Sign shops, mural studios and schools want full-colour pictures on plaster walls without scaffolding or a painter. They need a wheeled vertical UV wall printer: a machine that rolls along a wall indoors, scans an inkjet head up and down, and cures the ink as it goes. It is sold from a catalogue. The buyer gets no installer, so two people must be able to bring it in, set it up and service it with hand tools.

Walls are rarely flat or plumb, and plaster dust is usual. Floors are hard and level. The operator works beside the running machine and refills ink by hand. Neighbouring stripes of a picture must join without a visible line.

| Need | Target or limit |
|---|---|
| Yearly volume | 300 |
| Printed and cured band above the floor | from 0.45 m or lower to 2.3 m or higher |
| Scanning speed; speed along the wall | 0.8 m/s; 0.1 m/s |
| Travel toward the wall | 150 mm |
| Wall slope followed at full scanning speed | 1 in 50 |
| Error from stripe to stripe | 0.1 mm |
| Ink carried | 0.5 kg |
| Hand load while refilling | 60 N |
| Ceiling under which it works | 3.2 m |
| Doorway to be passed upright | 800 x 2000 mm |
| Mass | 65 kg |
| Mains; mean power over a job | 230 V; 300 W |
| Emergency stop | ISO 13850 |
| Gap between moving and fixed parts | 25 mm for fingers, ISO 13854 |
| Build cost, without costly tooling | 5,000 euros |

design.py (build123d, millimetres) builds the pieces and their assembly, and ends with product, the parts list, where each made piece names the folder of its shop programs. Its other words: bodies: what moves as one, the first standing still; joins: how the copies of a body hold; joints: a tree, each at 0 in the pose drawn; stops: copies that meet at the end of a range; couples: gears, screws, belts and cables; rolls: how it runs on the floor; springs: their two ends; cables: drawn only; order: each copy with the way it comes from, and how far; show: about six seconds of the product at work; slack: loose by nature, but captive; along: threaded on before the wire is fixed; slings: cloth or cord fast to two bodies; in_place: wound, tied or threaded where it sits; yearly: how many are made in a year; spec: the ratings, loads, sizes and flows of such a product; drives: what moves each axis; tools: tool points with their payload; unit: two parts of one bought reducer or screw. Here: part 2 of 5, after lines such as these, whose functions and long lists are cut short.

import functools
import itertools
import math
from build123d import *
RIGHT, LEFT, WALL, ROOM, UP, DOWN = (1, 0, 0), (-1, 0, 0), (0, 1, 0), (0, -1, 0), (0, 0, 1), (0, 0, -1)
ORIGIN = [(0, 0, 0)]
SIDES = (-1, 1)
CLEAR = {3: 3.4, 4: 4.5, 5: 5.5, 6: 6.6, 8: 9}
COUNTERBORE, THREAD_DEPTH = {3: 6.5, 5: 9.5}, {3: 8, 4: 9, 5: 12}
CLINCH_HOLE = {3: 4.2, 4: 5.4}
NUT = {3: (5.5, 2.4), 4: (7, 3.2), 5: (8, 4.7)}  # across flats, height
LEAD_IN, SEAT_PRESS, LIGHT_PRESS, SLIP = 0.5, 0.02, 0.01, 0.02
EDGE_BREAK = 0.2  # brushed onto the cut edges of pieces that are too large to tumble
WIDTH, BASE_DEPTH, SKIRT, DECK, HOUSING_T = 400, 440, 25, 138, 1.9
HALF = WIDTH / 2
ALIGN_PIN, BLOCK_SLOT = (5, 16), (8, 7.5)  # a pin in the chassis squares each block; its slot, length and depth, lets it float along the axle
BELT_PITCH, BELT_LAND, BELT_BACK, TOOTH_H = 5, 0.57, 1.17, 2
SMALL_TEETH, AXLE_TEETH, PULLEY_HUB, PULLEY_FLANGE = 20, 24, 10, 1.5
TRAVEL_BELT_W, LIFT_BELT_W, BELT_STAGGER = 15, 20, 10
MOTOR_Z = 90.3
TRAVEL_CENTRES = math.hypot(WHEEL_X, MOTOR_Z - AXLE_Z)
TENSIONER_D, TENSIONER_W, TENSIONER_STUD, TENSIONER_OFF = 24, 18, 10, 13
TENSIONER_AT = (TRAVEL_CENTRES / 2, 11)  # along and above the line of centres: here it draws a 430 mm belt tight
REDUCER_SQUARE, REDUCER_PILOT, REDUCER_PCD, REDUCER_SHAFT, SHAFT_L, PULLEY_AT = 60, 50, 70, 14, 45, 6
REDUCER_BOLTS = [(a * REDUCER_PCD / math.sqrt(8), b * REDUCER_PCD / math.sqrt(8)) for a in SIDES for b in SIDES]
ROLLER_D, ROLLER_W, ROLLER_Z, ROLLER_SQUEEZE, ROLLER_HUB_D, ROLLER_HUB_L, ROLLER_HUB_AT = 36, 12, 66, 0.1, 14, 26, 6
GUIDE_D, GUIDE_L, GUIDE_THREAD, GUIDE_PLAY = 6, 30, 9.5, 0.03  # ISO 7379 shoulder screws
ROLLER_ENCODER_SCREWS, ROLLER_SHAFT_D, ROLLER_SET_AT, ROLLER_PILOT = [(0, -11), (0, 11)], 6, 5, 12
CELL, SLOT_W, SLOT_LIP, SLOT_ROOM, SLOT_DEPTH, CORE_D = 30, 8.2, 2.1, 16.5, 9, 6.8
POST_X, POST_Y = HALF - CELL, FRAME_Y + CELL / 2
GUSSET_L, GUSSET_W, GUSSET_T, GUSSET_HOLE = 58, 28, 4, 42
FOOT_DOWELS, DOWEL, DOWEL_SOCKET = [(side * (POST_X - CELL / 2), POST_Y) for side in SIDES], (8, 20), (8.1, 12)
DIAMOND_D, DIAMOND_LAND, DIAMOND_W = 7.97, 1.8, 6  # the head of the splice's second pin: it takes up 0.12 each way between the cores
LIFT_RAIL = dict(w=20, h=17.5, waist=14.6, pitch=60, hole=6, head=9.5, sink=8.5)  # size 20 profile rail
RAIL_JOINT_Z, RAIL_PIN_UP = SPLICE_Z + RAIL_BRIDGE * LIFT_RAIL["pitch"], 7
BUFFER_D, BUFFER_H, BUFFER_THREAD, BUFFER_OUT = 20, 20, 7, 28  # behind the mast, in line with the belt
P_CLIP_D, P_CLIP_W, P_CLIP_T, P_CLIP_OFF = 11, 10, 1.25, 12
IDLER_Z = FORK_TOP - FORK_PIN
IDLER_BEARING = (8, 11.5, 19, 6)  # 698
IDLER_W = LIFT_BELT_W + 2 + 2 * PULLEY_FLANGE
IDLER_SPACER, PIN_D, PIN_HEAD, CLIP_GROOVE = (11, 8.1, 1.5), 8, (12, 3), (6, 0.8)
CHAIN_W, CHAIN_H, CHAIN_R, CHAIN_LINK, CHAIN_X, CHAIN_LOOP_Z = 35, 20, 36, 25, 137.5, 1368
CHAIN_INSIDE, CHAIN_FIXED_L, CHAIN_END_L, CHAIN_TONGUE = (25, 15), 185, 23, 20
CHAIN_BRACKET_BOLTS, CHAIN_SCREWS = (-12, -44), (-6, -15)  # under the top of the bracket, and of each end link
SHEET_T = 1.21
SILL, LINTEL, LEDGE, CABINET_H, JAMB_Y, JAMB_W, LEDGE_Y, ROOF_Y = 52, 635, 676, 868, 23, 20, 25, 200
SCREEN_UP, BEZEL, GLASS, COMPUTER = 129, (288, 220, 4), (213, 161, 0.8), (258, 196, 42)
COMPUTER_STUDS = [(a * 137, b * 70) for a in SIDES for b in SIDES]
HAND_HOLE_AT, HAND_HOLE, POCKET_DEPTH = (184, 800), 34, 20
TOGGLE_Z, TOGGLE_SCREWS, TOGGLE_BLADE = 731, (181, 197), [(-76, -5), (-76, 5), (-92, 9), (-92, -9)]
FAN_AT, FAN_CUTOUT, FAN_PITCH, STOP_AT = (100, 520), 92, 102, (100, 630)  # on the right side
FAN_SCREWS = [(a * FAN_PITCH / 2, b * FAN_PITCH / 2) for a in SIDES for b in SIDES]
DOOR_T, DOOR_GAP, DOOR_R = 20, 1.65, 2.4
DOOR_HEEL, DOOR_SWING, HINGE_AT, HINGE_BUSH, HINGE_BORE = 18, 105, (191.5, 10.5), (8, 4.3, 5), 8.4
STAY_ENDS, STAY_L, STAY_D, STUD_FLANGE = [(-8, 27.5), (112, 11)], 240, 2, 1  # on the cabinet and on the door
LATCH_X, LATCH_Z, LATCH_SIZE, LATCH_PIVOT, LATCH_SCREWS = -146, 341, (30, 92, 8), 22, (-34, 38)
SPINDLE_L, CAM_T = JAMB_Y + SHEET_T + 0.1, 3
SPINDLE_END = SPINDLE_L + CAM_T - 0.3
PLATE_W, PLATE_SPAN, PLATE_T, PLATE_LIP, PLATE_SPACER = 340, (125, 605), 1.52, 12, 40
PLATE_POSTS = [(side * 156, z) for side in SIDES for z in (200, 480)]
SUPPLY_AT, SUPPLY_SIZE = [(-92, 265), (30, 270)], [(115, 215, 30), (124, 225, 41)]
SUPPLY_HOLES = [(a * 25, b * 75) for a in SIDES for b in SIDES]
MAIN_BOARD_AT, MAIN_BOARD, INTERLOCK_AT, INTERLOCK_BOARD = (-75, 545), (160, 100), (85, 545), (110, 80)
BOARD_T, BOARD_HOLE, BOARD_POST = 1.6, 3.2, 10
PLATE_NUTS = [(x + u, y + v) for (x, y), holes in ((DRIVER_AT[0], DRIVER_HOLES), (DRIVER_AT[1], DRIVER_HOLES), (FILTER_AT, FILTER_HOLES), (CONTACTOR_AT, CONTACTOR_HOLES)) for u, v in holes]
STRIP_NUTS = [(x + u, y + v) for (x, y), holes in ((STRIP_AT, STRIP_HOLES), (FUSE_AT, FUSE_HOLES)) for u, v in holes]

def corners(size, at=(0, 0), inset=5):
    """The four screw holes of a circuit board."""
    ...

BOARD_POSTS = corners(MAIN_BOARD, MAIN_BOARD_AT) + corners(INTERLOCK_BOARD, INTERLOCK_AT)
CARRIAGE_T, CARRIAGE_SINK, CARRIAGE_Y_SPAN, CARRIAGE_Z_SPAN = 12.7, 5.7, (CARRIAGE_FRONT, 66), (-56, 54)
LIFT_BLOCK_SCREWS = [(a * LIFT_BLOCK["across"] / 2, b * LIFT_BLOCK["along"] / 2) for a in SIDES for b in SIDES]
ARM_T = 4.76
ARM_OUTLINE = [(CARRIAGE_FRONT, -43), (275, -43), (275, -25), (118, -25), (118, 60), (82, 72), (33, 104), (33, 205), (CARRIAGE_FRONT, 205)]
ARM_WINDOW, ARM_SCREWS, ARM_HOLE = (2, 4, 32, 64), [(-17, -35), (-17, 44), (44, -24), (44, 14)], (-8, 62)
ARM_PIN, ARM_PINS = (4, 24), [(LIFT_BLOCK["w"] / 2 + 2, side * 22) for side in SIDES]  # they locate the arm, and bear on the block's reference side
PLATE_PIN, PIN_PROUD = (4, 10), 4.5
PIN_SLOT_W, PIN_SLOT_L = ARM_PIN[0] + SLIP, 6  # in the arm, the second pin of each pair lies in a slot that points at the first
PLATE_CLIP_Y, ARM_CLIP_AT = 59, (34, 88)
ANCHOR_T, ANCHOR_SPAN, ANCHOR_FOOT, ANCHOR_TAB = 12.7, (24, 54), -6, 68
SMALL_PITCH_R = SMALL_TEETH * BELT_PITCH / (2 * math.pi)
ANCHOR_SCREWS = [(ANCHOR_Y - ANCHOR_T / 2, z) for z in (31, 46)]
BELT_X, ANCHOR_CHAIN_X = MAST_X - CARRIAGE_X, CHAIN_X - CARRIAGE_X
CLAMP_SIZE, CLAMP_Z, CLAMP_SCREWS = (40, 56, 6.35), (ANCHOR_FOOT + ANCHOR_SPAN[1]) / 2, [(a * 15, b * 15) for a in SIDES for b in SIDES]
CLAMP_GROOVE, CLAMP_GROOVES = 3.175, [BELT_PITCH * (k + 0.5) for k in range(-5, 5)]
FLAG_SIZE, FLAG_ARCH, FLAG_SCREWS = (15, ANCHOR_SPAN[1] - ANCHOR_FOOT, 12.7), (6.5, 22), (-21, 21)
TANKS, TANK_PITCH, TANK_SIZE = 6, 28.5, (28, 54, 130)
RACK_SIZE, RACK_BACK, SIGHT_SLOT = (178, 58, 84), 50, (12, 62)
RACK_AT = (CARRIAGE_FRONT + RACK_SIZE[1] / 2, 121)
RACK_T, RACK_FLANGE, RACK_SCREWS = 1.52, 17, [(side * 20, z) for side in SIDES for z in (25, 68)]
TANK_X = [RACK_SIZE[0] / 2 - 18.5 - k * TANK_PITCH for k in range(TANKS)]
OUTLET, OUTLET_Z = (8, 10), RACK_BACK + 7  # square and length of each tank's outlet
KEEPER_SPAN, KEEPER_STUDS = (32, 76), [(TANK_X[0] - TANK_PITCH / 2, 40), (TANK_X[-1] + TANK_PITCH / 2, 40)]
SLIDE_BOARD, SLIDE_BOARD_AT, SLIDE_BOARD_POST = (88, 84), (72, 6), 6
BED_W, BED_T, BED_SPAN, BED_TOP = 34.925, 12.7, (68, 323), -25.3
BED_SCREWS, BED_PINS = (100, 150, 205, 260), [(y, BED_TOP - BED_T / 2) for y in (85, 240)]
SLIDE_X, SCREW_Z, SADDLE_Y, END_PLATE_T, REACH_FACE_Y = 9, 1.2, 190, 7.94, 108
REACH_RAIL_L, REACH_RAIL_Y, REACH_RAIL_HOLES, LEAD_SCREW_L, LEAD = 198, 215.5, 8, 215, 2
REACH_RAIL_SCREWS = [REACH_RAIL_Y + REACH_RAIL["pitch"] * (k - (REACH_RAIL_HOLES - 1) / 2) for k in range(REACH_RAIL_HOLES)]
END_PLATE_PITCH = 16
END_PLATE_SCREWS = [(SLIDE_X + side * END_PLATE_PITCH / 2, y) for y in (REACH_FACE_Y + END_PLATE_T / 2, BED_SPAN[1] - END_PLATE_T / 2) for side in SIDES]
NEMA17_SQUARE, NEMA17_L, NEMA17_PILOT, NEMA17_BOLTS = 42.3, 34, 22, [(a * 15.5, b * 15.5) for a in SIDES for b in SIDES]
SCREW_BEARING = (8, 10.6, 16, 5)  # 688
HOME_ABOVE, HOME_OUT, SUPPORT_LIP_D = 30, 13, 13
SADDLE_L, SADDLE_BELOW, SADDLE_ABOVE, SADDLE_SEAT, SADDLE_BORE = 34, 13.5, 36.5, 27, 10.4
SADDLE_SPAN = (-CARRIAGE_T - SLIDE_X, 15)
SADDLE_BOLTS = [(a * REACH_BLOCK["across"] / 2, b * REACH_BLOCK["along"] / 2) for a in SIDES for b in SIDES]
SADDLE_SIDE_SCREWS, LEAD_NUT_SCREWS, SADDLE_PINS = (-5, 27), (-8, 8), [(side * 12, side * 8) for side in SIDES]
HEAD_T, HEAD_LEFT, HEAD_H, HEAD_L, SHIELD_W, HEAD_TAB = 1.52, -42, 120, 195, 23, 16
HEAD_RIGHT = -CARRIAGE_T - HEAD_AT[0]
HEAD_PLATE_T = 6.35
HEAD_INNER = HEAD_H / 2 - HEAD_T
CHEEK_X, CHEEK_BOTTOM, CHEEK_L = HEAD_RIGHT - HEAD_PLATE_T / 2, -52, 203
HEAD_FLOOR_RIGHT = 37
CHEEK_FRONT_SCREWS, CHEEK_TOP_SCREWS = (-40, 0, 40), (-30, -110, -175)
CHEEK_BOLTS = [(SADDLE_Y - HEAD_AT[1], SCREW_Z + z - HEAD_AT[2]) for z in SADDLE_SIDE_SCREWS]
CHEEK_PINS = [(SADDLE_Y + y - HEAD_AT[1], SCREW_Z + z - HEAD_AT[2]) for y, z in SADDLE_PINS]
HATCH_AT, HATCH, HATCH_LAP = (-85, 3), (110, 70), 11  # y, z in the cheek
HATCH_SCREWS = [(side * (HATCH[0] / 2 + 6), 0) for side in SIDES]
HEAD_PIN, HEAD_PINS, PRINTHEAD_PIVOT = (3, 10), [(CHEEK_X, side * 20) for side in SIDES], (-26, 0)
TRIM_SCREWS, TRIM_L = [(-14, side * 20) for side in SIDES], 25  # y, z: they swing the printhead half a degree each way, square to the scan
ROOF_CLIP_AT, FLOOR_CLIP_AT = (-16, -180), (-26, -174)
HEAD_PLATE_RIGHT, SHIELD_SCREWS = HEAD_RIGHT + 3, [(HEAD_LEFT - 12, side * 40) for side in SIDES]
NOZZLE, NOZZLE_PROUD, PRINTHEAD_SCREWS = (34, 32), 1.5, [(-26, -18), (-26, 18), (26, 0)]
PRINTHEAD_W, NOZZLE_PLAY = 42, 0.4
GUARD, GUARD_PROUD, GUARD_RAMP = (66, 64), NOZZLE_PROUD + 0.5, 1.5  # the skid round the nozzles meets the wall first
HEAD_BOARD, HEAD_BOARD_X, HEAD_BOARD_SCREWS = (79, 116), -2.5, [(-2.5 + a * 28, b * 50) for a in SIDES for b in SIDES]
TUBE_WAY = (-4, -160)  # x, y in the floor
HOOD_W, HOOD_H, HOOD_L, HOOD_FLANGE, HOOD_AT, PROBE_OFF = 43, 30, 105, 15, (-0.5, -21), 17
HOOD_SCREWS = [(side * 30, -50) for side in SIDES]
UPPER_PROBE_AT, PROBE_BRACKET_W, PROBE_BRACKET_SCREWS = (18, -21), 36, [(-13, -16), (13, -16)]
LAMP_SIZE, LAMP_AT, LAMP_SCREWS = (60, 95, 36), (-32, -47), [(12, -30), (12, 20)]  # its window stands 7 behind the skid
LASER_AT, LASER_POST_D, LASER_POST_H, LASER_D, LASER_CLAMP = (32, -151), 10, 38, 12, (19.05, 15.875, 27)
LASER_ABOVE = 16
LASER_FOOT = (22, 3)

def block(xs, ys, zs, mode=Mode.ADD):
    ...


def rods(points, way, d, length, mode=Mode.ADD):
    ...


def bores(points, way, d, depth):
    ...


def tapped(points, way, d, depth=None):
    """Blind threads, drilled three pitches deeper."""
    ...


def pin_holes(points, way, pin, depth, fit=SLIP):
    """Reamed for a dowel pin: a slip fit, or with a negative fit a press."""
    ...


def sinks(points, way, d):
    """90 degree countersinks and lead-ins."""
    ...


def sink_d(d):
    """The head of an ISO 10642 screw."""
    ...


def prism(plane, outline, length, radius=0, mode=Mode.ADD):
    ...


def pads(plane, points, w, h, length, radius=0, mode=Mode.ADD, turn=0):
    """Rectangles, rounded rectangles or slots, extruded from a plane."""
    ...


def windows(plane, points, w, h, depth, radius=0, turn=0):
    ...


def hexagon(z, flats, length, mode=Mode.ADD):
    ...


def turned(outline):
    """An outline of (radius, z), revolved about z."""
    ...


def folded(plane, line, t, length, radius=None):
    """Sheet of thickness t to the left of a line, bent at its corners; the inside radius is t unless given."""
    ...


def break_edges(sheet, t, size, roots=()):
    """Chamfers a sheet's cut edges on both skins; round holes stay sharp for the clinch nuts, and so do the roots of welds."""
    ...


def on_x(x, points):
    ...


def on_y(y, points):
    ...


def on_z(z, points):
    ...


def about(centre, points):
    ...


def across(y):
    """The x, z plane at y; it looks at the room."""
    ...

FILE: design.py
def make_hand_pocket():
    """Closes the hand hole from inside; its rim lies on z = 0."""
    half, bend = HAND_HOLE / 2 + 2 * SHEET_T, 2 * SHEET_T + 0.6
    cup = [(half, 0), (half, POCKET_DEPTH), (-half, POCKET_DEPTH), (-half, 0)]
    with BuildPart() as pocket:
        folded(Plane.YZ.offset(bend - half), cup, SHEET_T, 2 * (half - bend))
        folded(across(half - bend), cup, SHEET_T, 2 * (half - bend))
    return pocket.part


def make_door(edge=EDGE_BREAK):
    """A tray that turns on two hidden bushes in its top and bottom returns; its heel is short, to clear the jamb."""
    t, low, high, bend = SHEET_T, SILL + DOOR_GAP, LINTEL - DOOR_GAP, DOOR_R + SHEET_T + 0.6
    with BuildPart() as door:
        folded(Plane.XY.offset(low + bend), [(-HALF, DOOR_T), (-HALF, 0), (HALF, 0), (HALF, DOOR_HEEL)], t, high - low - 2 * bend, DOOR_R)
        folded(Plane.YZ.offset(bend - HALF), [(DOOR_T, high), (0, high), (0, low), (DOOR_T, low)], t, WIDTH - 2 * bend, DOOR_R)
        for z in (low, high - t):
            block((-HALF, HALF), (bend, DOOR_T), (z, z + t))
        bores(on_z(low, [HINGE_AT]), UP, HINGE_BORE, high - low)
        bores([(LATCH_X, 0, LATCH_Z + LATCH_PIVOT)], WALL, 16.4, t)
        bores([(LATCH_X, 0, LATCH_Z + z) for z in LATCH_SCREWS], WALL, CLEAR[4], t)
        break_edges(door, t, edge)
    return door.part


def make_electrical_plate():
    """Carries supplies, drivers and boards"""
    with BuildPart() as plate:
        folded(across(PLATE_SPAN[1]), [(PLATE_W / 2, -PLATE_LIP), (PLATE_W / 2, 0), (-PLATE_W / 2, 0), (-PLATE_W / 2, -PLATE_LIP)], PLATE_T, PLATE_SPAN[1] - PLATE_SPAN[0])
        bores(on_z(0, PLATE_POSTS + [hole for at in SUPPLY_AT for hole in about(at, SUPPLY_HOLES)]), DOWN, CLEAR[4], PLATE_T)
        bores(on_z(0, PLATE_NUTS), DOWN, CLINCH_HOLE[4], PLATE_T)
        bores(on_z(0, BOARD_POSTS + STRIP_NUTS), DOWN, CLINCH_HOLE[3], PLATE_T)
    return plate.part


def circuit_board(size):
    with BuildPart() as board:
        pads(Plane.XY, [(0, 0)], *size, BOARD_T)
        bores(on_z(0, corners(size)), UP, BOARD_HOLE, BOARD_T)
    return board.part


def make_interlock_board():
    """Two-channel stop circuit, brake output and fused 24 V distribution"""
    return circuit_board(INTERLOCK_BOARD)


def make_slide_board():
    """Reads the wall probes, steps the reach motor and switches the lamp."""
    return circuit_board(SLIDE_BOARD)


# Carriage


def make_carriage_plate():
    with BuildPart() as plate:
        block((-CARRIAGE_T, 0), CARRIAGE_Y_SPAN, CARRIAGE_Z_SPAN)
        fillet(plate.edges().filter_by(Axis.X), 2)
        bores(on_x(-CARRIAGE_T, LIFT_BLOCK_SCREWS + ANCHOR_SCREWS), RIGHT, CLEAR[5], CARRIAGE_T)
        bores(on_x(-CARRIAGE_T, LIFT_BLOCK_SCREWS + ANCHOR_SCREWS), RIGHT, COUNTERBORE[5], CARRIAGE_SINK)
        bores(on_x(-CARRIAGE_T, ARM_SCREWS), RIGHT, 5, CARRIAGE_T)
        pin_holes(on_x(0, ARM_PINS), LEFT, ARM_PIN, CARRIAGE_T, -SEAT_PRESS)
        tapped([(-CARRIAGE_T / 2, PLATE_CLIP_Y, CARRIAGE_Z_SPAN[0])], UP, 4)
    return plate.part


def make_arm():
    """Reaches toward the wall with the slide, and up to the ink rack."""
    face = Plane.YZ.offset(-ARM_T)
    y, z, w, h = ARM_WINDOW
    with BuildPart() as arm:
        prism(face, ARM_OUTLINE, ARM_T, 3)
        windows(face, [(y, z)], w, h, ARM_T, 4)
        bores(on_x(0, [*ARM_SCREWS, ARM_HOLE]), LEFT, CLEAR[5], ARM_T)
        pin_holes(on_x(0, [ARM_PINS[0], BED_PINS[0]]), LEFT, ARM_PIN, ARM_T)
        windows(face, [ARM_PINS[1]], PIN_SLOT_W, PIN_SLOT_L, ARM_T, PIN_SLOT_W / 2)
        windows(face, [BED_PINS[1]], PIN_SLOT_L, PIN_SLOT_W, ARM_T, PIN_SLOT_W / 2)
        bores([(0, y, BED_TOP - BED_T / 2) for y in BED_SCREWS], LEFT, CLEAR[4], ARM_T)
        bores(on_x(0, [*about(RACK_AT, RACK_SCREWS), ARM_CLIP_AT]), LEFT, 4, ARM_T)
        bores(on_x(0, corners(SLIDE_BOARD, SLIDE_BOARD_AT)), LEFT, 3, ARM_T)
    return arm.part


def make_belt_anchor():
    """Passes behind the mast to the belt and the cable chain"""
    (low, high), end, half = ANCHOR_SPAN, ANCHOR_CHAIN_X + CHAIN_W / 2, CLAMP_SIZE[0] / 2
    with BuildPart() as anchor:
        prism(Plane.XZ, [(0, low), (BELT_X - half, ANCHOR_FOOT), (BELT_X + half, ANCHOR_FOOT), (BELT_X + half, low), (end, low),
                         (end, ANCHOR_TAB), (end - CHAIN_W, ANCHOR_TAB), (end - CHAIN_W, high), (0, high)], ANCHOR_T)
        fillet([anchor.edges().filter_by(Axis.Y).sort_by_distance(root)[0] for root in ((BELT_X + half, 0, low), (end - CHAIN_W, 0, high))], 7)
        bores(on_y(0, about((BELT_X, CLAMP_Z), CLAMP_SCREWS + [(0, z) for z in FLAG_SCREWS])), ROOM, 4, ANCHOR_T)
        bores([(ANCHOR_CHAIN_X, 0, ANCHOR_TAB + z) for z in CHAIN_SCREWS], ROOM, 3, ANCHOR_T)
        tapped([(0, -ANCHOR_T / 2, z) for _, z in ANCHOR_SCREWS], RIGHT, 5)
    return anchor.part


def make_belt_clamp():
    """Its grooves take five teeth of each end of the belt"""
    w, h, t = CLAMP_SIZE
    with BuildPart() as clamp:
        pads(Plane.XY, [(0, 0)], w, h, -t, 2)
        windows(Plane.XY, [(0, y) for y in CLAMP_GROOVES], LIFT_BELT_W + 4, CLAMP_GROOVE, -TOOTH_H, CLAMP_GROOVE / 2)
        bores(on_z(0, CLAMP_SCREWS), DOWN, CLEAR[4], t)
    return clamp.part


def make_limit_flag():
    """The steel target of both limit sensors and both buffers; the carriage's leads pass under its arch"""
    w, h, t = FLAG_SIZE
    with BuildPart() as flag:
        pads(Plane.XY.offset(-t / 2), [(w / 2, 0)], w, h, t, 1)
        windows(Plane.XY.offset(-t / 2), [(0, 0)], 2 * FLAG_ARCH[0], FLAG_ARCH[1], t, 3)
        bores([(0, y, 0) for y in FLAG_SCREWS], RIGHT, CLEAR[4], w)
        sinks([(w, y, 0) for y in FLAG_SCREWS], LEFT, sink_d(4))
    return flag.part


def make_ink_rack():
    """A folded tray with a sight slot for each tank, hung by flanges of its two long walls; origin under the middle of its floor."""
    (w, d, h), t = RACK_SIZE, RACK_T
    bend = 2 * t + 0.6
    with BuildPart() as rack:
        folded(Plane.YZ.offset(bend - w / 2), [(-d / 2, h), (-d / 2, 0), (d / 2, 0), (d / 2, RACK_BACK)], t, w - 2 * bend)
        folded(across(d / 2 - bend), [(-w / 2, h), (-w / 2, 0), (0, 0)], t, d - 2 * bend)
        for side in SIDES:
            folded(Plane.XY.offset(bend), [(w / 2 - bend, side * d / 2), (w / 2, side * d / 2), (w / 2, side * (d / 2 - RACK_FLANGE))][::-side], t, h - bend)
        block((-w / 2, 0), (-d / 2, t - d / 2), (bend, h))
        windows(across(t - d / 2), [(x, h / 2) for x in TANK_X], *SIGHT_SLOT, t, 3)
        windows(Plane.YZ.offset(-w / 2), [(-17, h / 2)], *SIGHT_SLOT, t, 3)
        bores([(-w / 2, 18, z) for _, z in RACK_SCREWS[2:]], RIGHT, 10, t)  # a long driver reaches the screws through these and the slot
        bores(on_x(w / 2, RACK_SCREWS), LEFT, CLEAR[4], t)
        bores(on_y(d / 2, KEEPER_STUDS), ROOM, 3, t)
    return rack.part


def make_tank_keeper():
    """A comb on the rack's back that holds the tanks down by their outlets"""
    low, high = KEEPER_SPAN
    with BuildPart() as keeper:
        pads(across(RACK_T), [((TANK_X[0] + TANK_X[-1]) / 2, (low + high) / 2)], TANKS * TANK_PITCH - 6, high - low, RACK_T, 2)
        windows(across(RACK_T), [(x, low) for x in TANK_X], OUTLET[0] + 2, 2 * (RACK_T + OUTLET_Z + OUTLET[0] / 2 + 0.2 - low), RACK_T, 0.8)
        bores(on_y(0, KEEPER_STUDS), WALL, CLEAR[3], RACK_T)
    return keeper.part


def make_slide_bed():
    """Origin on its top face, under the lead screw and in line with the lift block."""
    left = -CARRIAGE_T - SLIDE_X
    with BuildPart() as bed:
        block((left, left + BED_W), BED_SPAN, (-BED_T, 0))
        tapped([(0, y, 0) for y in REACH_RAIL_SCREWS], DOWN, 3)
        bores([(x - SLIDE_X, y, 0) for x, y in END_PLATE_SCREWS], DOWN, CLEAR[4], BED_T)
        tapped([(left, y, -BED_T / 2) for y in BED_SCREWS], RIGHT, 4)
        pin_holes([(left, y, z - BED_TOP) for y, z in BED_PINS], RIGHT, PLATE_PIN, PLATE_PIN[1] - PIN_PROUD, -SEAT_PRESS)
    return bed.part


def make_motor_plate():
    """Takes a NEMA 17 flange on z = 0 and the M8 x 1 home sensor"""
    below, above = SCREW_Z - BED_TOP, HOME_ABOVE + 9
    with BuildPart() as plate:
        pads(Plane.XY, [(0, (above - below) / 2)], 42, above + below, -END_PLATE_T, 2)
        bores(ORIGIN, DOWN, NEMA17_PILOT, END_PLATE_T)
        chamfer(plate.faces().sort_by(Axis.Z)[-1].inner_wires()[0].edges(), LEAD_IN)
        bores(on_z(0, NEMA17_BOLTS), DOWN, CLEAR[3], END_PLATE_T)
        bores([(0, HOME_ABOVE, 0)], DOWN, 8, END_PLATE_T)
        tapped([(side * END_PLATE_PITCH / 2, -below, -END_PLATE_T / 2) for side in SIDES], WALL, 4)
    return plate.part


def make_screw_support():
    """Carries the tip of the lead screw and stops the block"""
    below, above, (_, _, outside, width) = SCREW_Z - BED_TOP, 13, SCREW_BEARING
    with BuildPart() as support:
        pads(Plane.XY, [(0, (above - below) / 2)], 26, above + below, -END_PLATE_T, 2)
        bores(ORIGIN, DOWN, outside - LIGHT_PRESS, width)
        chamfer(support.faces().sort_by(Axis.Z)[-1].inner_wires()[0].edges(), LEAD_IN)
        bores(ORIGIN, DOWN, SUPPORT_LIP_D, END_PLATE_T)
        tapped([(side * END_PLATE_PITCH / 2, -below, -END_PLATE_T / 2) for side in SIDES], WALL, 4)
    return support.part


def make_saddle():
    """Joins reach block, lead nut and head; origin on the lead screw's axis"""
    with BuildPart() as saddle:
        block(SADDLE_SPAN, (-SADDLE_L / 2, SADDLE_L / 2), (-SADDLE_BELOW, SADDLE_ABOVE))
        bores([(0, SADDLE_L / 2, 0)], ROOM, SADDLE_BORE, SADDLE_L)
        tapped([(0, SADDLE_L / 2, z) for z in LEAD_NUT_SCREWS], ROOM, 3)
        bores(on_z(SADDLE_ABOVE, SADDLE_BOLTS), DOWN, CLEAR[3], SADDLE_ABOVE + SADDLE_BELOW)
        bores(on_z(SADDLE_ABOVE, SADDLE_BOLTS), DOWN, COUNTERBORE[3], SADDLE_ABOVE + SADDLE_BELOW - SADDLE_SEAT)
        tapped([(SADDLE_SPAN[0], 0, z) for z in SADDLE_SIDE_SCREWS], RIGHT, 5)
        pin_holes(on_x(SADDLE_SPAN[0], SADDLE_PINS), RIGHT, PLATE_PIN, PLATE_PIN[1] - PIN_PROUD, -SEAT_PRESS)
    return saddle.part


# Head


def make_head_cheek():
    """The head's right wall and backbone. Its milled front edge squares the head plate; dampers and flat cables are reached through its hatch"""
    half = HEAD_PLATE_T / 2
    with BuildPart() as cheek:
        block((-half, half), (-CHEEK_L, 0), (CHEEK_BOTTOM, HEAD_INNER))
        bores(on_x(half, CHEEK_BOLTS), LEFT, CLEAR[5], HEAD_PLATE_T)
        tapped([(0, 0, z) for z in CHEEK_FRONT_SCREWS], ROOM, 3)
        tapped([(0, y, HEAD_INNER) for y in CHEEK_TOP_SCREWS], DOWN, 3)
        windows(Plane.YZ.offset(-half), [HATCH_AT], *HATCH, HEAD_PLATE_T, 10)
        bores(on_x(half, about(HATCH_AT, HATCH_SCREWS) + TRIM_SCREWS), LEFT, 3, HEAD_PLATE_T)
        pin_holes(on_x(half, CHEEK_PINS), LEFT, PLATE_PIN, HEAD_PLATE_T)
        pin_holes([(0, 0, z) for _, z in HEAD_PINS], ROOM, HEAD_PIN, PIN_PROUD + 1)
    return cheek.part


def make_head_lid():
    """Shuts the cheek's hatch against light"""
    with BuildPart() as lid:
        pads(Plane.XY, [(0, 0)], HATCH[0] + 2 * HATCH_LAP, HATCH[1] + HATCH_LAP, HEAD_T, 4)
        bores(on_z(0, HATCH_SCREWS), UP, CLEAR[3], HEAD_T)
    return lid.part


def make_head_plate():
    """The matt black datum of the printhead, with a ramped skid round the nozzles"""
    front = HEAD_PLATE_T + GUARD_PROUD
    with BuildPart() as plate:
        block((HEAD_LEFT - SHIELD_W + 2, HEAD_PLATE_RIGHT), (0, HEAD_PLATE_T), (-HEAD_H / 2, HEAD_H / 2))
        fillet(plate.edges().filter_by(Axis.Y), 3)
        pads(across(front), [(0, 0)], *GUARD, GUARD_PROUD, 5)
        chamfer(plate.faces().sort_by(Axis.Y)[-1].edges(), GUARD_RAMP)
        windows(across(front), [(0, 0)], NOZZLE[0] + 2 * NOZZLE_PLAY, NOZZLE[1] + 2 * NOZZLE_PLAY, front, 3.5)
        bores(on_y(0, PRINTHEAD_SCREWS + SHIELD_SCREWS), WALL, 3, front)
        pin_holes(on_y(0, [*HEAD_PINS, PRINTHEAD_PIVOT]), WALL, HEAD_PIN, front, -SEAT_PRESS)
        bores([(CHEEK_X, 0, z) for z in CHEEK_FRONT_SCREWS], WALL, CLEAR[3], HEAD_PLATE_T)
        sinks([(CHEEK_X, HEAD_PLATE_T, z) for z in CHEEK_FRONT_SCREWS], ROOM, sink_d(3))
    return plate.part


def make_head_cover():
    """Roof, left wall and floor, with the light shield in front and two tabs for the head board behind."""
    t, top = HEAD_T, HEAD_H / 2
    tab_w = HEAD_FLOOR_RIGHT - HEAD_LEFT - 5
    with BuildPart() as cover:
        folded(across(0), [(HEAD_RIGHT, top), (HEAD_LEFT, top), (HEAD_LEFT, -top), (HEAD_FLOOR_RIGHT, -top)], t, HEAD_L - 4)
        block((HEAD_LEFT, HEAD_LEFT + 4), (-4, 0), (-top, top), Mode.SUBTRACT)
        folded(Plane.XY.offset(4 - top), [(HEAD_LEFT + t, -6), (HEAD_LEFT + t, 0), (HEAD_LEFT - SHIELD_W, 0)], t, HEAD_H - 8)
        for side in SIDES:
            folded(Plane.YZ.offset(HEAD_LEFT + 5), [(6 - HEAD_L, side * top), (-HEAD_L, side * top), (-HEAD_L, side * (top - HEAD_TAB))][::side], t, tab_w)
        bores(on_y(0, SHIELD_SCREWS), ROOM, CLEAR[3], t)
        bores(on_y(-HEAD_L, HEAD_BOARD_SCREWS), WALL, CLINCH_HOLE[3], t)
        bores([(CHEEK_X, y, top) for y in CHEEK_TOP_SCREWS], DOWN, CLEAR[3], t)
        bores(on_z(top, about(LAMP_AT, LAMP_SCREWS) + [LASER_AT]), DOWN, CLEAR[4], t)
        bores(on_z(top, about(UPPER_PROBE_AT, PROBE_BRACKET_SCREWS)), DOWN, CLINCH_HOLE[3], t)
        bores(on_z(-top, about(HOOD_AT, HOOD_SCREWS)), UP, CLINCH_HOLE[3], t)
        bores(on_z(-top, [TUBE_WAY]), UP, 20, t)
        bores(on_z(top, [ROOF_CLIP_AT]), DOWN, CLINCH_HOLE[4], t)
        bores(on_z(-top, [FLOOR_CLIP_AT]), UP, CLINCH_HOLE[4], t)
    return cover.part


def make_probe_hood():
    """Holds the lower wall probe under the head; origin at the top of its front face."""
    t, half = HEAD_T, HOOD_W / 2
    with BuildPart() as hood:
        folded(across(-4), [(-half - HOOD_FLANGE, -t), (-half, -t), (-half, -HOOD_H), (half, -HOOD_H), (half, -t), (half + HOOD_FLANGE, -t)], t, HOOD_L - 4)
        folded(Plane.YZ.offset(4 - half), [(-6, -HOOD_H), (0, -HOOD_H), (0, -0.5)], t, HOOD_W - 8)
        bores([(0, 0, PROBE_OFF - HOOD_H)], ROOM, 18.3, t)  # M18 x 1 barrel
        bores(on_z(0, HOOD_SCREWS), DOWN, CLEAR[3], t)
    return hood.part


def make_probe_bracket():
    """Holds the upper wall probe on the roof"""
    with BuildPart() as bracket:
        folded(Plane.YZ.offset(-PROBE_BRACKET_W / 2), [(-24, 0), (0, 0), (0, PROBE_OFF + 14)], HEAD_T, PROBE_BRACKET_W)
        bores([(0, 0, PROBE_OFF)], ROOM, 18.3, HEAD_T)
        bores(on_z(0, PROBE_BRACKET_SCREWS), UP, CLEAR[3], HEAD_T)
    return bracket.part


def make_laser_post():
    """Its foot spreads a knock over the roof."""
    with BuildPart() as post:
        rods(ORIGIN, UP, LASER_POST_D, LASER_POST_H)
        rods(ORIGIN, UP, *LASER_FOOT)
        bores(ORIGIN, UP, CLEAR[4], LASER_POST_H)
    return post.part


def make_laser_clamp():
    """Swivels on its post until the screw from under the roof is tightened."""
    w, d, h = LASER_CLAMP
    with BuildPart() as clamp:
        pads(Plane.XY, [(0, 0)], w, d, h)
        bores([(0, d / 2, LASER_ABOVE)], ROOM, LASER_D + 0.1, d)
        bores(ORIGIN, UP, 4, h)
    return clamp.part


# Standard parts


@functools.cache
def make_screw(standard, d, length):
    """ISO 4762 cap, ISO 7380 button, ISO 10642 countersunk or ISO 4026 set screw; the shank points to -z."""
    key = {3: 2, 4: 2.5, 5: 3, 6: 4, 8: 5}[d]
    with BuildPart() as screw:
        rods(ORIGIN, DOWN, d, length)
        chamfer(screw.edges().sort_by(Axis.Z)[0], 0.1 * d)
        if standard == "ISO4762":
            rods(ORIGIN, UP, {3: 5.5, 4: 7, 5: 8.5, 6: 10, 8: 13}[d], d)
            hexagon(d, {3: 2.5, 4: 3, 5: 4, 6: 5, 8: 6}[d], -0.55 * d, Mode.SUBTRACT)
        elif standard == "ISO7380":
            rim = {3: 5.7, 4: 7.6, 5: 9.5, 6: 10.5, 8: 14}[d] / 2
            turned([(0, 0), (rim, 0), (0.9 * rim, 0.22 * d), (0.42 * rim, 0.55 * d), (0, 0.55 * d)])
            hexagon(0.55 * d, key, -0.33 * d, Mode.SUBTRACT)
        elif standard == "ISO10642":
            turned([(0, 0), (sink_d(d) / 2, 0), (0, -sink_d(d) / 2)])
            hexagon(0, key, -0.44 * d, Mode.SUBTRACT)
        else:
            hexagon(0, d / 2, -0.39 * d, Mode.SUBTRACT)
    return screw.part


def make_nut(d, flats, height):
    with BuildPart() as nut:
        hexagon(0, flats, height)
        bores(ORIGIN, UP, d, height)
    return nut.part


def make_lock_nut():
    """ISO 10511 M4."""
    with BuildPart() as nut:
        hexagon(0, *NUT[4])
        rods(ORIGIN, UP, 6.2, 5)
        Hole(4 / 2)
    return nut.part


def make_ring(outside, bore, height):
    with BuildPart() as ring:
        rods(ORIGIN, UP, outside, height)
        bores(ORIGIN, UP, bore, height)
    return ring.part


def make_dowel(pin):
    with BuildPart() as dowel:
        rods(ORIGIN, UP, *pin)
        chamfer(dowel.edges().filter_by(GeomType.CIRCLE), 0.1 * pin[0])
    return dowel.part


def make_diamond_pin():
    """A round shank, and a head that bears only on two lands along x"""
    (d, length), half = DOWEL, DIAMOND_LAND / 2
    land = math.sqrt((DIAMOND_D / 2) ** 2 - half ** 2)
    with BuildPart() as pin:
        rods(ORIGIN, UP, d, length / 2)
        rods(ORIGIN, UP, DIAMOND_D, length)
        rims = pin.edges().filter_by(GeomType.CIRCLE).sort_by(Axis.Z)
        chamfer([rims[0], rims[-1]], 0.1 * d)
        for side in SIDES:
            relief = [(d, half), (land, half), (0, DIAMOND_W / 2), (-land, half), (-d, half), (-d, d), (d, d)]
            prism(Plane.XY.offset(length / 2), [(side * x, side * y) for x, y in relief], length / 2, mode=Mode.SUBTRACT)
    return pin.part


def make_shoulder_screw():
    """ISO 7379; its shoulder, h8, stands on z = 0."""
    shoulder = GUIDE_D / 2 - 0.01
    with BuildPart() as screw:
        turned([(0, -GUIDE_THREAD), (2.5, -GUIDE_THREAD), (2.5, 0), (shoulder, 0), (shoulder, GUIDE_L), (5, GUIDE_L), (5, GUIDE_L + 4.5), (0, GUIDE_L + 4.5)])
        hexagon(GUIDE_L + 4.5, 3, -2.4, Mode.SUBTRACT)
    return screw.part


def make_p_clip():
    """Its screw stands on the origin; the leads run along y."""
    eye = [(P_CLIP_OFF, -P_CLIP_W / 2, P_CLIP_D / 2 + P_CLIP_T)]
    with BuildPart() as clip:
        block((-5, P_CLIP_OFF + 2), (-P_CLIP_W / 2, P_CLIP_W / 2), (0, 2 * P_CLIP_T))
        rods(eye, WALL, P_CLIP_D + 2 * P_CLIP_T - 0.1, P_CLIP_W)
        bores(eye, WALL, P_CLIP_D, P_CLIP_W)
        bores(ORIGIN, UP, CLEAR[4], 2 * P_CLIP_T)
    return clip.part


def make_inner_ring(bearing):
    return make_ring(bearing[1], bearing[0], bearing[3])


def make_outer_ring(bearing):
    return make_ring(bearing[2], bearing[1] + 0.5, bearing[3])


def make_clinch_nut(d):
    outside, height = {3: (6.3, 1.5), 4: (7.9, 2)}[d]
    with BuildPart() as nut:
        turned([(d / 2, -0.9), (CLINCH_HOLE[d] / 2, -0.9), (CLINCH_HOLE[d] / 2, 0), (outside / 2, 0), (outside / 2, height), (d / 2, height)])
    return nut.part


def make_clinch_stud():
    with BuildPart() as stud:
        rods(ORIGIN, UP, 3, 8)
        chamfer(stud.edges().sort_by(Axis.Z)[-1], 0.35)
    return stud.part


def make_slot_nut(d):
    """Nut for slot 8, kept at its height by a sprung ball on the slot's floor: its shoulders lie on z = 0, the slot runs along x."""
    ball = SLOT_LIP - SLOT_DEPTH + 1.5
    with BuildPart() as nut:
        prism(Plane.YZ.offset(-4), [(-8, 0), (-8, -2.4), (-6.2, -4.2), (6.2, -4.2), (8, -2.4), (8, 0), (3.9, 0), (3.9, 1.6), (-3.9, 1.6), (-3.9, 0)], 11.5)
        rods([(5.4, 0, ball)], UP, 3.8, 2)
        with Locations((5.4, 0, ball)):
            Sphere(1.5)
        Hole(d / 2)
    return nut.part


def make_male_standoff(height):
    with BuildPart() as standoff:
        hexagon(0, 5.5, height)
        rods(ORIGIN, DOWN, 3, 4)
        bores([(0, 0, height)], DOWN, 3, height - 1)
    return standoff.part


def make_key(key):
    width, length, _ = key
    with BuildPart() as bar:
        pads(Plane.YZ, [(0, 0)], width, length, width, width / 2)
    return bar.part


def make_e_clip():
    with BuildPart() as clip:
        add(make_ring(12, CLIP_GROOVE[0], 0.7))
        block((0, 6), (-2.6, 2.6), (0, 0.7), Mode.SUBTRACT)
    return clip.part


def make_grommet(hole, bore, t, lip=2.5):
    """The panel lies between z = 0 and t."""
    rim = hole / 2 + lip
    with BuildPart() as grommet:
        turned([(bore / 2, -2), (rim, -2), (rim, 0), (hole / 2, 0), (hole / 2, t), (rim, t), (rim, t + 2), (bore / 2, t + 2)])
    return grommet.part


def make_buffer():
    with BuildPart() as buffer:
        rods(ORIGIN, UP, BUFFER_D, BUFFER_H)
        bores(ORIGIN, UP, 6, BUFFER_THREAD)
    return buffer.part

def make_gusset():
    """Die-cast corner bracket of the 30 series."""
    with BuildPart() as gusset:
        prism(Plane.XY.offset(-GUSSET_W / 2), [(0, 0), (GUSSET_L, 0), (GUSSET_L, 9), (GUSSET_L - 6, 9), (9, GUSSET_L - 6), (9, GUSSET_L), (0, GUSSET_L)], GUSSET_W)
        block((GUSSET_T, GUSSET_L), (GUSSET_T, GUSSET_L), (2.5 - GUSSET_W / 2, GUSSET_W / 2 - 2.5), Mode.SUBTRACT)
        bores([(GUSSET_HOLE, 0, 0)], WALL, CLEAR[6], GUSSET_T)
        bores([(0, GUSSET_HOLE, 0)], RIGHT, CLEAR[6], GUSSET_T)
    return gusset.part


# Guides and drives


def rail_outline(rail, play=0):
    w, waist, h = rail["w"] / 2 + play, rail["waist"] / 2 + play, rail["h"]
    half = [(w, 0), (w, 0.45 * h), (waist, 0.58 * h), (waist, 0.68 * h), (w, 0.8 * h), (w, h + play)]
    return half + [(-y, z) for y, z in reversed(half)]


def make_rail(rail, length, holes):
    with BuildPart() as bar:
        prism(Plane.YZ.offset(-length / 2), rail_outline(rail), length)
        with Locations((0, 0, rail["h"])), GridLocations(rail["pitch"], 0, holes, 1):
            CounterBoreHole(rail["hole"] / 2, rail["head"] / 2, rail["sink"])
    return bar.part


def make_lift_rail(holes, end, fit):
    """One of a matched pair, whose maker grinds the meeting ends and bores them for a pin"""
    length = holes * LIFT_RAIL["pitch"]
    with BuildPart() as bar:
        add(make_rail(LIFT_RAIL, length, holes))
        pin_holes([(end * length / 2, 0, RAIL_PIN_UP)], (-end, 0, 0), ALIGN_PIN, ALIGN_PIN[1] / 2 + (fit > 0), fit)
    return bar.part


def runner_holes(runner):
    return [(a * runner["along"] / 2, b * runner["across"] / 2, runner["top"]) for a in SIDES for b in SIDES]


def make_runner(rail, runner):
    with BuildPart() as body:
        pads(Plane.XY.offset(runner["gap"]), [(0, 0)], runner["steel"], runner["w"], runner["top"] - runner["gap"])
        prism(Plane.YZ.offset(-runner["steel"] / 2), rail_outline(rail, 0.01), runner["steel"], mode=Mode.SUBTRACT)
        bores(runner_holes(runner), DOWN, runner["thread"], runner["deep"])
    return body.part


def make_wipers(rail, runner):
    """The two end caps of a runner, with their seals."""
    with BuildPart() as caps:
        for side in SIDES:
            block((side * runner["steel"] / 2, side * runner["length"] / 2), (0.5 - runner["w"] / 2, runner["w"] / 2 - 0.5), (runner["gap"], runner["top"] - 0.8))
        prism(Plane.YZ.offset(-runner["length"] / 2), rail_outline(rail, 0.05), runner["length"], mode=Mode.SUBTRACT)
    return caps.part


def pitch_r(teeth):
    return teeth * BELT_PITCH / (2 * math.pi)


def toothed_rim(teeth, face, z):
    """HTD 5M teeth between two flanges, from z up."""
    tip = pitch_r(teeth) - BELT_LAND
    with BuildSketch(Plane.XY.offset(z + PULLEY_FLANGE)) as section:
        Circle(tip)
        with PolarLocations(tip - 0.6, teeth):
            Circle(1.55, mode=Mode.SUBTRACT)
    extrude(section.sketch, face)
    rods([(0, 0, z), (0, 0, z + PULLEY_FLANGE + face)], UP, round(2 * tip + 5), PULLEY_FLANGE)


def make_pulley(teeth, face, bore, hub, key):
    """The keyway and its set screw lie toward +x."""
    width, _, depth = key
    with BuildPart() as pulley:
        rods(ORIGIN, UP, hub, PULLEY_HUB)
        toothed_rim(teeth, face, PULLEY_HUB)
        Hole(bore / 2 + 0.015)
        block((0, bore / 2 + width - depth + 0.3), (-width / 2, width / 2), (0, 60), Mode.SUBTRACT)
        bores([(0, 0, PULLEY_HUB / 2)], RIGHT, 4, hub)
    return pulley.part


def make_idler():
    _, _, outside, width = IDLER_BEARING
    with BuildPart() as idler:
        toothed_rim(SMALL_TEETH, LIFT_BELT_W + 2, 0)
        bores([(0, 0, 0), (0, 0, IDLER_W - width)], UP, outside - LIGHT_PRESS, width)
        Hole(8)
    return idler.part


def make_belt(wheels, width):
    """Anticlockwise round wheels (x, y, pitch radius); one with a negative radius bears on the belt's back. The teeth are left off"""
    centres, radii = [Vector(x, y) for x, y, _ in wheels], [r for _, _, r in wheels]
    runs = [(centres[k] - centres[k - 1], radii[k - 1] - radii[k]) for k in range(len(wheels))]
    normals = [run.normalized().rotate(Axis.Z, -math.degrees(math.acos(step / run.length))) for run, step in runs]
    with BuildPart() as belt:
        with BuildSketch():
            for grow, mode in ((BELT_BACK, Mode.ADD), (-BELT_LAND, Mode.SUBTRACT)):
                with BuildLine():
                    for k, (on, off) in enumerate(zip(normals, normals[1:] + normals[:1])):
                        straight = Line(centres[k - 1] + on * (radii[k - 1] + grow), centres[k] + on * (radii[k] + grow))
                        TangentArc(straight @ 1, centres[k] + off * (radii[k] + grow), tangent=straight % 1)
                make_face(mode=mode)
        extrude(amount=width / 2, both=True)
    return belt.part


def make_travel_belt():
    return make_belt([(0, 0, SMALL_PITCH_R), (TRAVEL_CENTRES, 0, pitch_r(AXLE_TEETH)), (*TENSIONER_AT, -TENSIONER_D / 2 - BELT_BACK)], TRAVEL_BELT_W)


def make_lift_belt():
    return make_belt([(x, 0, SMALL_PITCH_R) for x in (0, IDLER_Z - MOTOR_Z)], LIFT_BELT_W)


def make_tension_stud():
    """The fixed part of a tension roller, with a hexagon and a tapped end; origin in the middle of the roller."""
    with BuildPart() as stud:
        rods([(0, 0, -TENSIONER_W / 2)], UP, TENSIONER_STUD, TENSIONER_W / 2 + TENSIONER_OFF)
        hexagon(TENSIONER_OFF, 14, TENSIONER_W / 2 + 0.5 - TENSIONER_OFF)
        bores([(0, 0, TENSIONER_OFF)], DOWN, 6, 12)
    return stud.part


def make_reducer(length):
    """Planetary reducer: output flange on z = 0, ring gear, motor adapter."""
    with BuildPart() as case:
        pads(Plane.XY, [(0, 0)], REDUCER_SQUARE, REDUCER_SQUARE, -12, 4)
        rods(ORIGIN, DOWN, REDUCER_SQUARE - 1, length)
        pads(Plane.XY.offset(-length), [(0, 0)], REDUCER_SQUARE, REDUCER_SQUARE, 24, 4)
        rods(ORIGIN, UP, REDUCER_PILOT - 0.04, 3)
        bores([(0, 0, 3)], DOWN, 17.1, 33)
        bores(on_z(0, REDUCER_BOLTS), DOWN, 5, 10)
    return case.part


def make_reducer_shaft():
    """With its 5 mm key toward +x."""
    with BuildPart() as shaft:
        turned([(0, -29.9), (8.5, -29.9), (8.5, PULLEY_AT), (REDUCER_SHAFT / 2, PULLEY_AT), (REDUCER_SHAFT / 2, SHAFT_L - LEAD_IN), (REDUCER_SHAFT / 2 - LEAD_IN, SHAFT_L), (0, SHAFT_L)])
        pads(Plane.YZ, [(0, PULLEY_AT + 16)], 5, 30, REDUCER_SHAFT / 2 + 2, 2.5)
    return shaft.part


def make_motor_section(square, length, outlet=True):
    """Stator, brake or encoder housing behind z = 0, with the gland of its lead toward -y."""
    with BuildPart() as body:
        pads(Plane.XY, [(0, 0)], square, square, -length)
        chamfer(body.edges().filter_by(Axis.Z), 5)
        if outlet:
            rods([(0, -square / 2, -length / 2)], ROOM, 12, 8)
    return body.part


def make_reach_motor():
    with BuildPart() as motor:
        add(make_motor_section(NEMA17_SQUARE, NEMA17_L, outlet=False))
        rods(ORIGIN, UP, NEMA17_PILOT - 0.05, 2)
        bores([(0, 0, 2)], DOWN, 8.1, 32)
        bores(on_z(0, NEMA17_BOLTS), DOWN, 3, 4.8)
        block((-8, 8), (NEMA17_SQUARE / 2, NEMA17_SQUARE / 2 + 4), (1 - NEMA17_L, 9 - NEMA17_L))
    return motor.part


def make_lead_screw():
    with BuildPart() as screw:
        rods([(0, 0, -29.9)], UP, 8, LEAD_SCREW_L + 29.9)
        chamfer(screw.edges().sort_by(Axis.Z)[-1], LEAD_IN)
    return screw.part


def make_lead_nut():
    with BuildPart() as nut:
        turned([(4.05, -10), (5.1, -10), (5.1, 0), (11, 0), (11, 3.5), (5.1, 3.5), (5.1, 5), (4.05, 5)])
        with PolarLocations(8, 4):
            Hole(3.5 / 2)
    return nut.part


def make_roller_encoder():
    with BuildPart() as case:
        rods(ORIGIN, DOWN, 30, 32)
        rods(ORIGIN, UP, ROLLER_PILOT - 0.05, 3)
        bores([(0, 0, 3)], DOWN, ROLLER_SHAFT_D + 0.06, 23)
        bores(on_z(0, ROLLER_ENCODER_SCREWS), DOWN, 3, 6)
    return case.part


def make_roller_shaft():
    with BuildPart() as shaft:
        rods([(0, 0, -19.9)], UP, ROLLER_SHAFT_D - 0.02, 42)
        block((-3, 3), (2.5, 3), (ROLLER_HUB_AT, 23), Mode.SUBTRACT)
    return shaft.part


def chain_section():
    with BuildSketch() as section:
        Rectangle(CHAIN_W, CHAIN_H)
        Rectangle(*CHAIN_INSIDE, mode=Mode.SUBTRACT)
    return section.sketch


def chain_gaps(joints):
    """The openings between crossbars, and the seams between side plates."""
    windows(Plane.YZ.offset(-12), joints, CHAIN_H + 2, 9, 24)
    for x in (-CHAIN_W / 2, CHAIN_W / 2 - 1.5):
        windows(Plane.YZ.offset(x), joints, CHAIN_H + 2, 1.5, 1.5)


def make_chain_end(length):
    """An open end link with its tongue toward -y, and any links under it that never bend."""
    with BuildPart() as chain:
        extrude(chain_section(), -length)
        block((-CHAIN_W, CHAIN_W), (-CHAIN_INSIDE[1] / 2, CHAIN_H), (-CHAIN_TONGUE, 0), Mode.SUBTRACT)
        bores([(0, 0, z) for z in CHAIN_SCREWS], ROOM, CLEAR[3], CHAIN_H / 2)
        if length > CHAIN_LINK:
            chain_gaps([(0, -z) for z in range(CHAIN_TONGUE + 15, length, CHAIN_LINK)])
    return chain.part


def make_chain_bend():
    with BuildPart() as chain:
        revolve(chain_section().moved(Pos(0, -CHAIN_R)), Axis.X, 180)
        chain_gaps([Rot(0, 0, angle) * Pos(CHAIN_R, 0) for angle in range(198, 360, 36)])
    return chain.part


# Cabinet fittings


def make_latch_body():
    """Flush handle lock: the button lets the handle spring out, and the handle turns the cam."""
    w, h, t = LATCH_SIZE
    with BuildPart() as body:
        pads(Plane.XY, [(0, 0)], w, h, t - 2, w / 2)
        chamfer(body.edges().group_by(Axis.Z)[-1], 1.5)
        rods([(0, LATCH_PIVOT, 0)], DOWN, 16, SPINDLE_L - 0.2)
        bores([(0, LATCH_PIVOT, t)], DOWN, 10.1, 40)
        bores([(0, y, 0) for y in LATCH_SCREWS], UP, 4, 5.4)
    return body.part


def make_latch_handle():
    t = LATCH_SIZE[2]
    with BuildPart() as handle:
        pads(Plane.XY.offset(t - 1.9), [(0, -10)], 20, 46, 3, 10)
        rods([(0, 0, t)], DOWN, 10, t + SPINDLE_L)
        pads(Plane.XY.offset(-SPINDLE_L), [(0, 0)], 6.5, 6.5, SPINDLE_L - SPINDLE_END)
        bores([(0, 0, -SPINDLE_END)], UP, 4, 11)
    return handle.part


def make_latch_cam():
    with BuildPart() as cam:
        pads(Plane.XY, [(-17, 0)], 54, 18, -CAM_T, 9)
        windows(Plane.XY, [(0, 0)], 6.6, 6.6, -CAM_T)
    return cam.part


def make_lens(d, t):
    with BuildPart() as lens:
        rods(ORIGIN, UP, d, t)
    return lens.part


def make_toggle_latch():
    """Latch clamp whose U-bolt bears on the catch at x = 0."""
    with BuildPart() as latch:
        block((-66, -36), (-14, 14), (0, 1.5))
        for side in SIDES:
            prism(across(side * 6.75 + 0.75), [(-66, 0), (-38, 0), (-38, 14), (-76, 14), (-76, 7), (-66, 7)], 1.5)
        block((-76, -66), (-7.5, 7.5), (12.5, 14))
        prism(Plane.XY.offset(12.5), TOGGLE_BLADE, 1.5)
        rods([(-51, -13, 9)], WALL, 7, 26)
        rods([(-58, side * 10, 9) for side in SIDES], RIGHT, 3.6, 60)
        block((0, 4), (-12, 12), (7, 11))
        bores([(y - POST_Y, 0, 0) for y in TOGGLE_SCREWS], UP, CLEAR[4], 1.5)
    return latch.part


def make_toggle_grip():
    with BuildPart() as grip:
        prism(Plane.XY.offset(7), [(-76, -9), (-76, 9), (-96, 14), (-96, -14)], 9, 3)
        prism(Plane.XY.offset(12.5), TOGGLE_BLADE, 1.5, mode=Mode.SUBTRACT)
    return grip.part


def make_toggle_catch():
    with BuildPart() as catch:
        block((-12, 12), (-22, 22), (0, 2))
        prism(across(7), [(-5, 2), (0, 2), (0, 11.5), (1.5, 14), (-5, 14)], 14)
        bores([(0, side * 15, 0) for side in SIDES], UP, CLEAR[4], 2)
    return catch.part


def make_computer():
    """The bezel's back lies on z = 0."""
    with BuildPart() as computer:
        pads(Plane.XY, [(0, 0)], *BEZEL, 3)
        windows(Plane.XY.offset(BEZEL[2]), [(0, 0)], GLASS[0] + 2.4, GLASS[1] + 2.4, -GLASS[2])
        pads(Plane.XY, [(0, 0)], *COMPUTER[:2], -COMPUTER[2], 3)
        windows(Plane.XY.offset(-COMPUTER[2]), [(14 * k, 0) for k in range(-6, 7)], 7, 150, 6)
        rods(on_z(0, COMPUTER_STUDS), DOWN, 4, 8)
    return computer.part


def make_pane(w, h, t):
    with BuildPart() as pane:
        pads(Plane.XY, [(0, 0)], w, h, t)
    return pane.part


def make_start_button():
    with BuildPart() as button:
        turned([(0, -30), (9, -30), (9, -16), (11, -16), (11, 0), (12.5, 0), (12.5, 1), (11, 2.2), (0, 2.2)])
        pads(Plane.XY.offset(-30), [(-5.5, 0), (0, 0), (5.5, 0)], 0.5, 2.8, -7)
    return button.part


def make_stop_body():
    with BuildPart() as body:
        turned([(0, -17), (11, -17), (11, 0), (14.75, 0), (14.75, 11), (0, 11)])
    return body.part


def make_stop_head():
    with BuildPart() as head:
        turned([(0, 11), (10, 11), (10, 20), (20, 24), (20, 34), (14, 39), (0, 39)])
    return head.part


def make_fan_filter():
    """Louvred frame for a filter mat, open behind; the wall's outer face lies on z = 0."""
    with BuildPart() as frame:
        pads(Plane.XY, [(0, 0)], 116, 116, 5, 6)
        pads(Plane.XY, [(0, 0)], FAN_CUTOUT - 1, FAN_CUTOUT - 1, -12, 6)
        windows(Plane.XY, [(0, 0)], 76, 76, -12, 4)
        windows(Plane.XY, [(0, 8 * row) for row in range(-4, 5)], 76, 5, 5)
        bores(on_z(0, FAN_SCREWS), UP, CLEAR[4], 5)
    return frame.part


def make_fan():
    with BuildPart() as fan:
        pads(Plane.XY, [(0, 0)], 80, 80, 25, 4)
        bores(ORIGIN, UP, 76.4, 25)
        rods(ORIGIN, UP, 35, 23)
        for turn in (0, 90):
            pads(Plane.XY, [(0, 0)], 78, 4, 3, turn=turn)
        with Locations((0, 0, 14)), PolarLocations(25.5, 7):
            Box(22, 20, 1.2, rotation=(45, 0, 0))
    return fan.part


def make_mains_inlet():
    """C14 inlet, fuse drawer and rocker switch."""
    with BuildPart() as inlet:
        pads(Plane.XY, [(0, 0)], 31, 51.5, 3, 2)
        pads(Plane.XY, [(0, 0)], 50, 12, 3, 6)
        pads(Plane.XY, [(0, 0)], 27, 47, -24, 2)
        windows(Plane.XY.offset(3), [(0, -13.5)], 24, 16.5, -17, 2)
        pads(Plane.XY.offset(3), [(0, 14)], 19, 12, 3)
        pads(Plane.XY.offset(-24), [(-7, -13.5), (0, -13.5), (7, -13.5)], 0.8, 4.8, -8)
        bores([(side * 20, 0, 0) for side in SIDES], UP, CLEAR[3], 3)
    return inlet.part


def make_mains_plug():
    """Angled C13 plug; its cord leaves toward +x."""
    with BuildPart() as plug:
        pads(Plane.XY, [(0, 0)], 24.04, 16.54, -17, 2)
        pads(Plane.XY, [(0, 0)], 30, 22, 20, 4)
        rods([(15, 0, 11)], RIGHT, 11, 22)
    return plug.part


def make_round_socket():
    """GX16; the panel's back lies on z = 0."""
    with BuildPart() as socket:
        turned([(0, -7.5), (8, -7.5), (8, -2.5), (9.5, -2.5), (9.5, 0), (8, 0), (8, 11.5), (6.6, 11.5), (6.6, 1), (0, 1)])
    return socket.part


def make_round_plug():
    with BuildPart() as plug:
        turned([(0, 1), (6.45, 1), (6.45, 11.5), (8, 11.5), (8, 4.5), (9.5, 4.5), (9.5, 14), (8.5, 14), (8.5, 28), (5.5, 33), (5.5, 40), (0, 40)])
    return plug.part


def make_ring_terminal():
    with BuildPart() as terminal:
        rods(ORIGIN, UP, 9, 0.8)
        block((0, 12), (-2, 2), (0, 0.8))
        rods([(8, 0, 2.6)], RIGHT, 5, 10)
        bores(ORIGIN, UP, 4.3, 0.8)
    return terminal.part


def make_weld_stud(flange):
    with BuildPart() as stud:
        rods(ORIGIN, DOWN, flange, STUD_FLANGE)
        rods(ORIGIN, UP, 4, 7)
    return stud.part


def make_door_stay():
    """Wire rope with two eyes, arched as it is behind the shut door; origin at the cabinet's stud"""
    span, step, eye, bend = math.dist(*STAY_ENDS), DOOR_GAP + SHEET_T, 18, 20
    rise = (STAY_L - span + step) / 2 + (4 - math.pi) * bend
    left, right = eye + bend + 1, span - eye - bend - 1
    with BuildPart() as stay:
        with Locations(Location(), Pos(span, 0, step) * Rot(0, 0, 180)):
            add(make_ring_terminal())
        with BuildLine(Plane(origin=(0, 0, 2.6), x_dir=RIGHT, z_dir=ROOM)) as rope:
            FilletPolyline((eye, 0), (left, 0), (left, rise), (right, rise), (right, step), (span - eye, step), radius=bend)
        with BuildSketch(Plane(origin=(eye, 0, 2.6), z_dir=RIGHT)):
            Circle(STAY_D / 2)
        sweep(path=rope.line)
    return stay.part


def make_supply(size):
    """Enclosed supply, terminals toward -y."""
    w, h, t = size
    with BuildPart() as supply:
        pads(Plane.XY, [(0, 0)], w, h, t)
        block((1 - w / 2, w / 2), (-h / 2, 17 - h / 2), (8, t), Mode.SUBTRACT)
        pads(Plane.XY.offset(8), [(9.5 * k, 9 - h / 2) for k in range(-4, 5)], 8, 12, 10)
        windows(Plane.XY.offset(t), [(0, 10 * k) for k in range(-6, 9)], 80, 4, -1)
        bores(on_z(0, SUPPLY_HOLES), UP, 4, 5)
    return supply.part
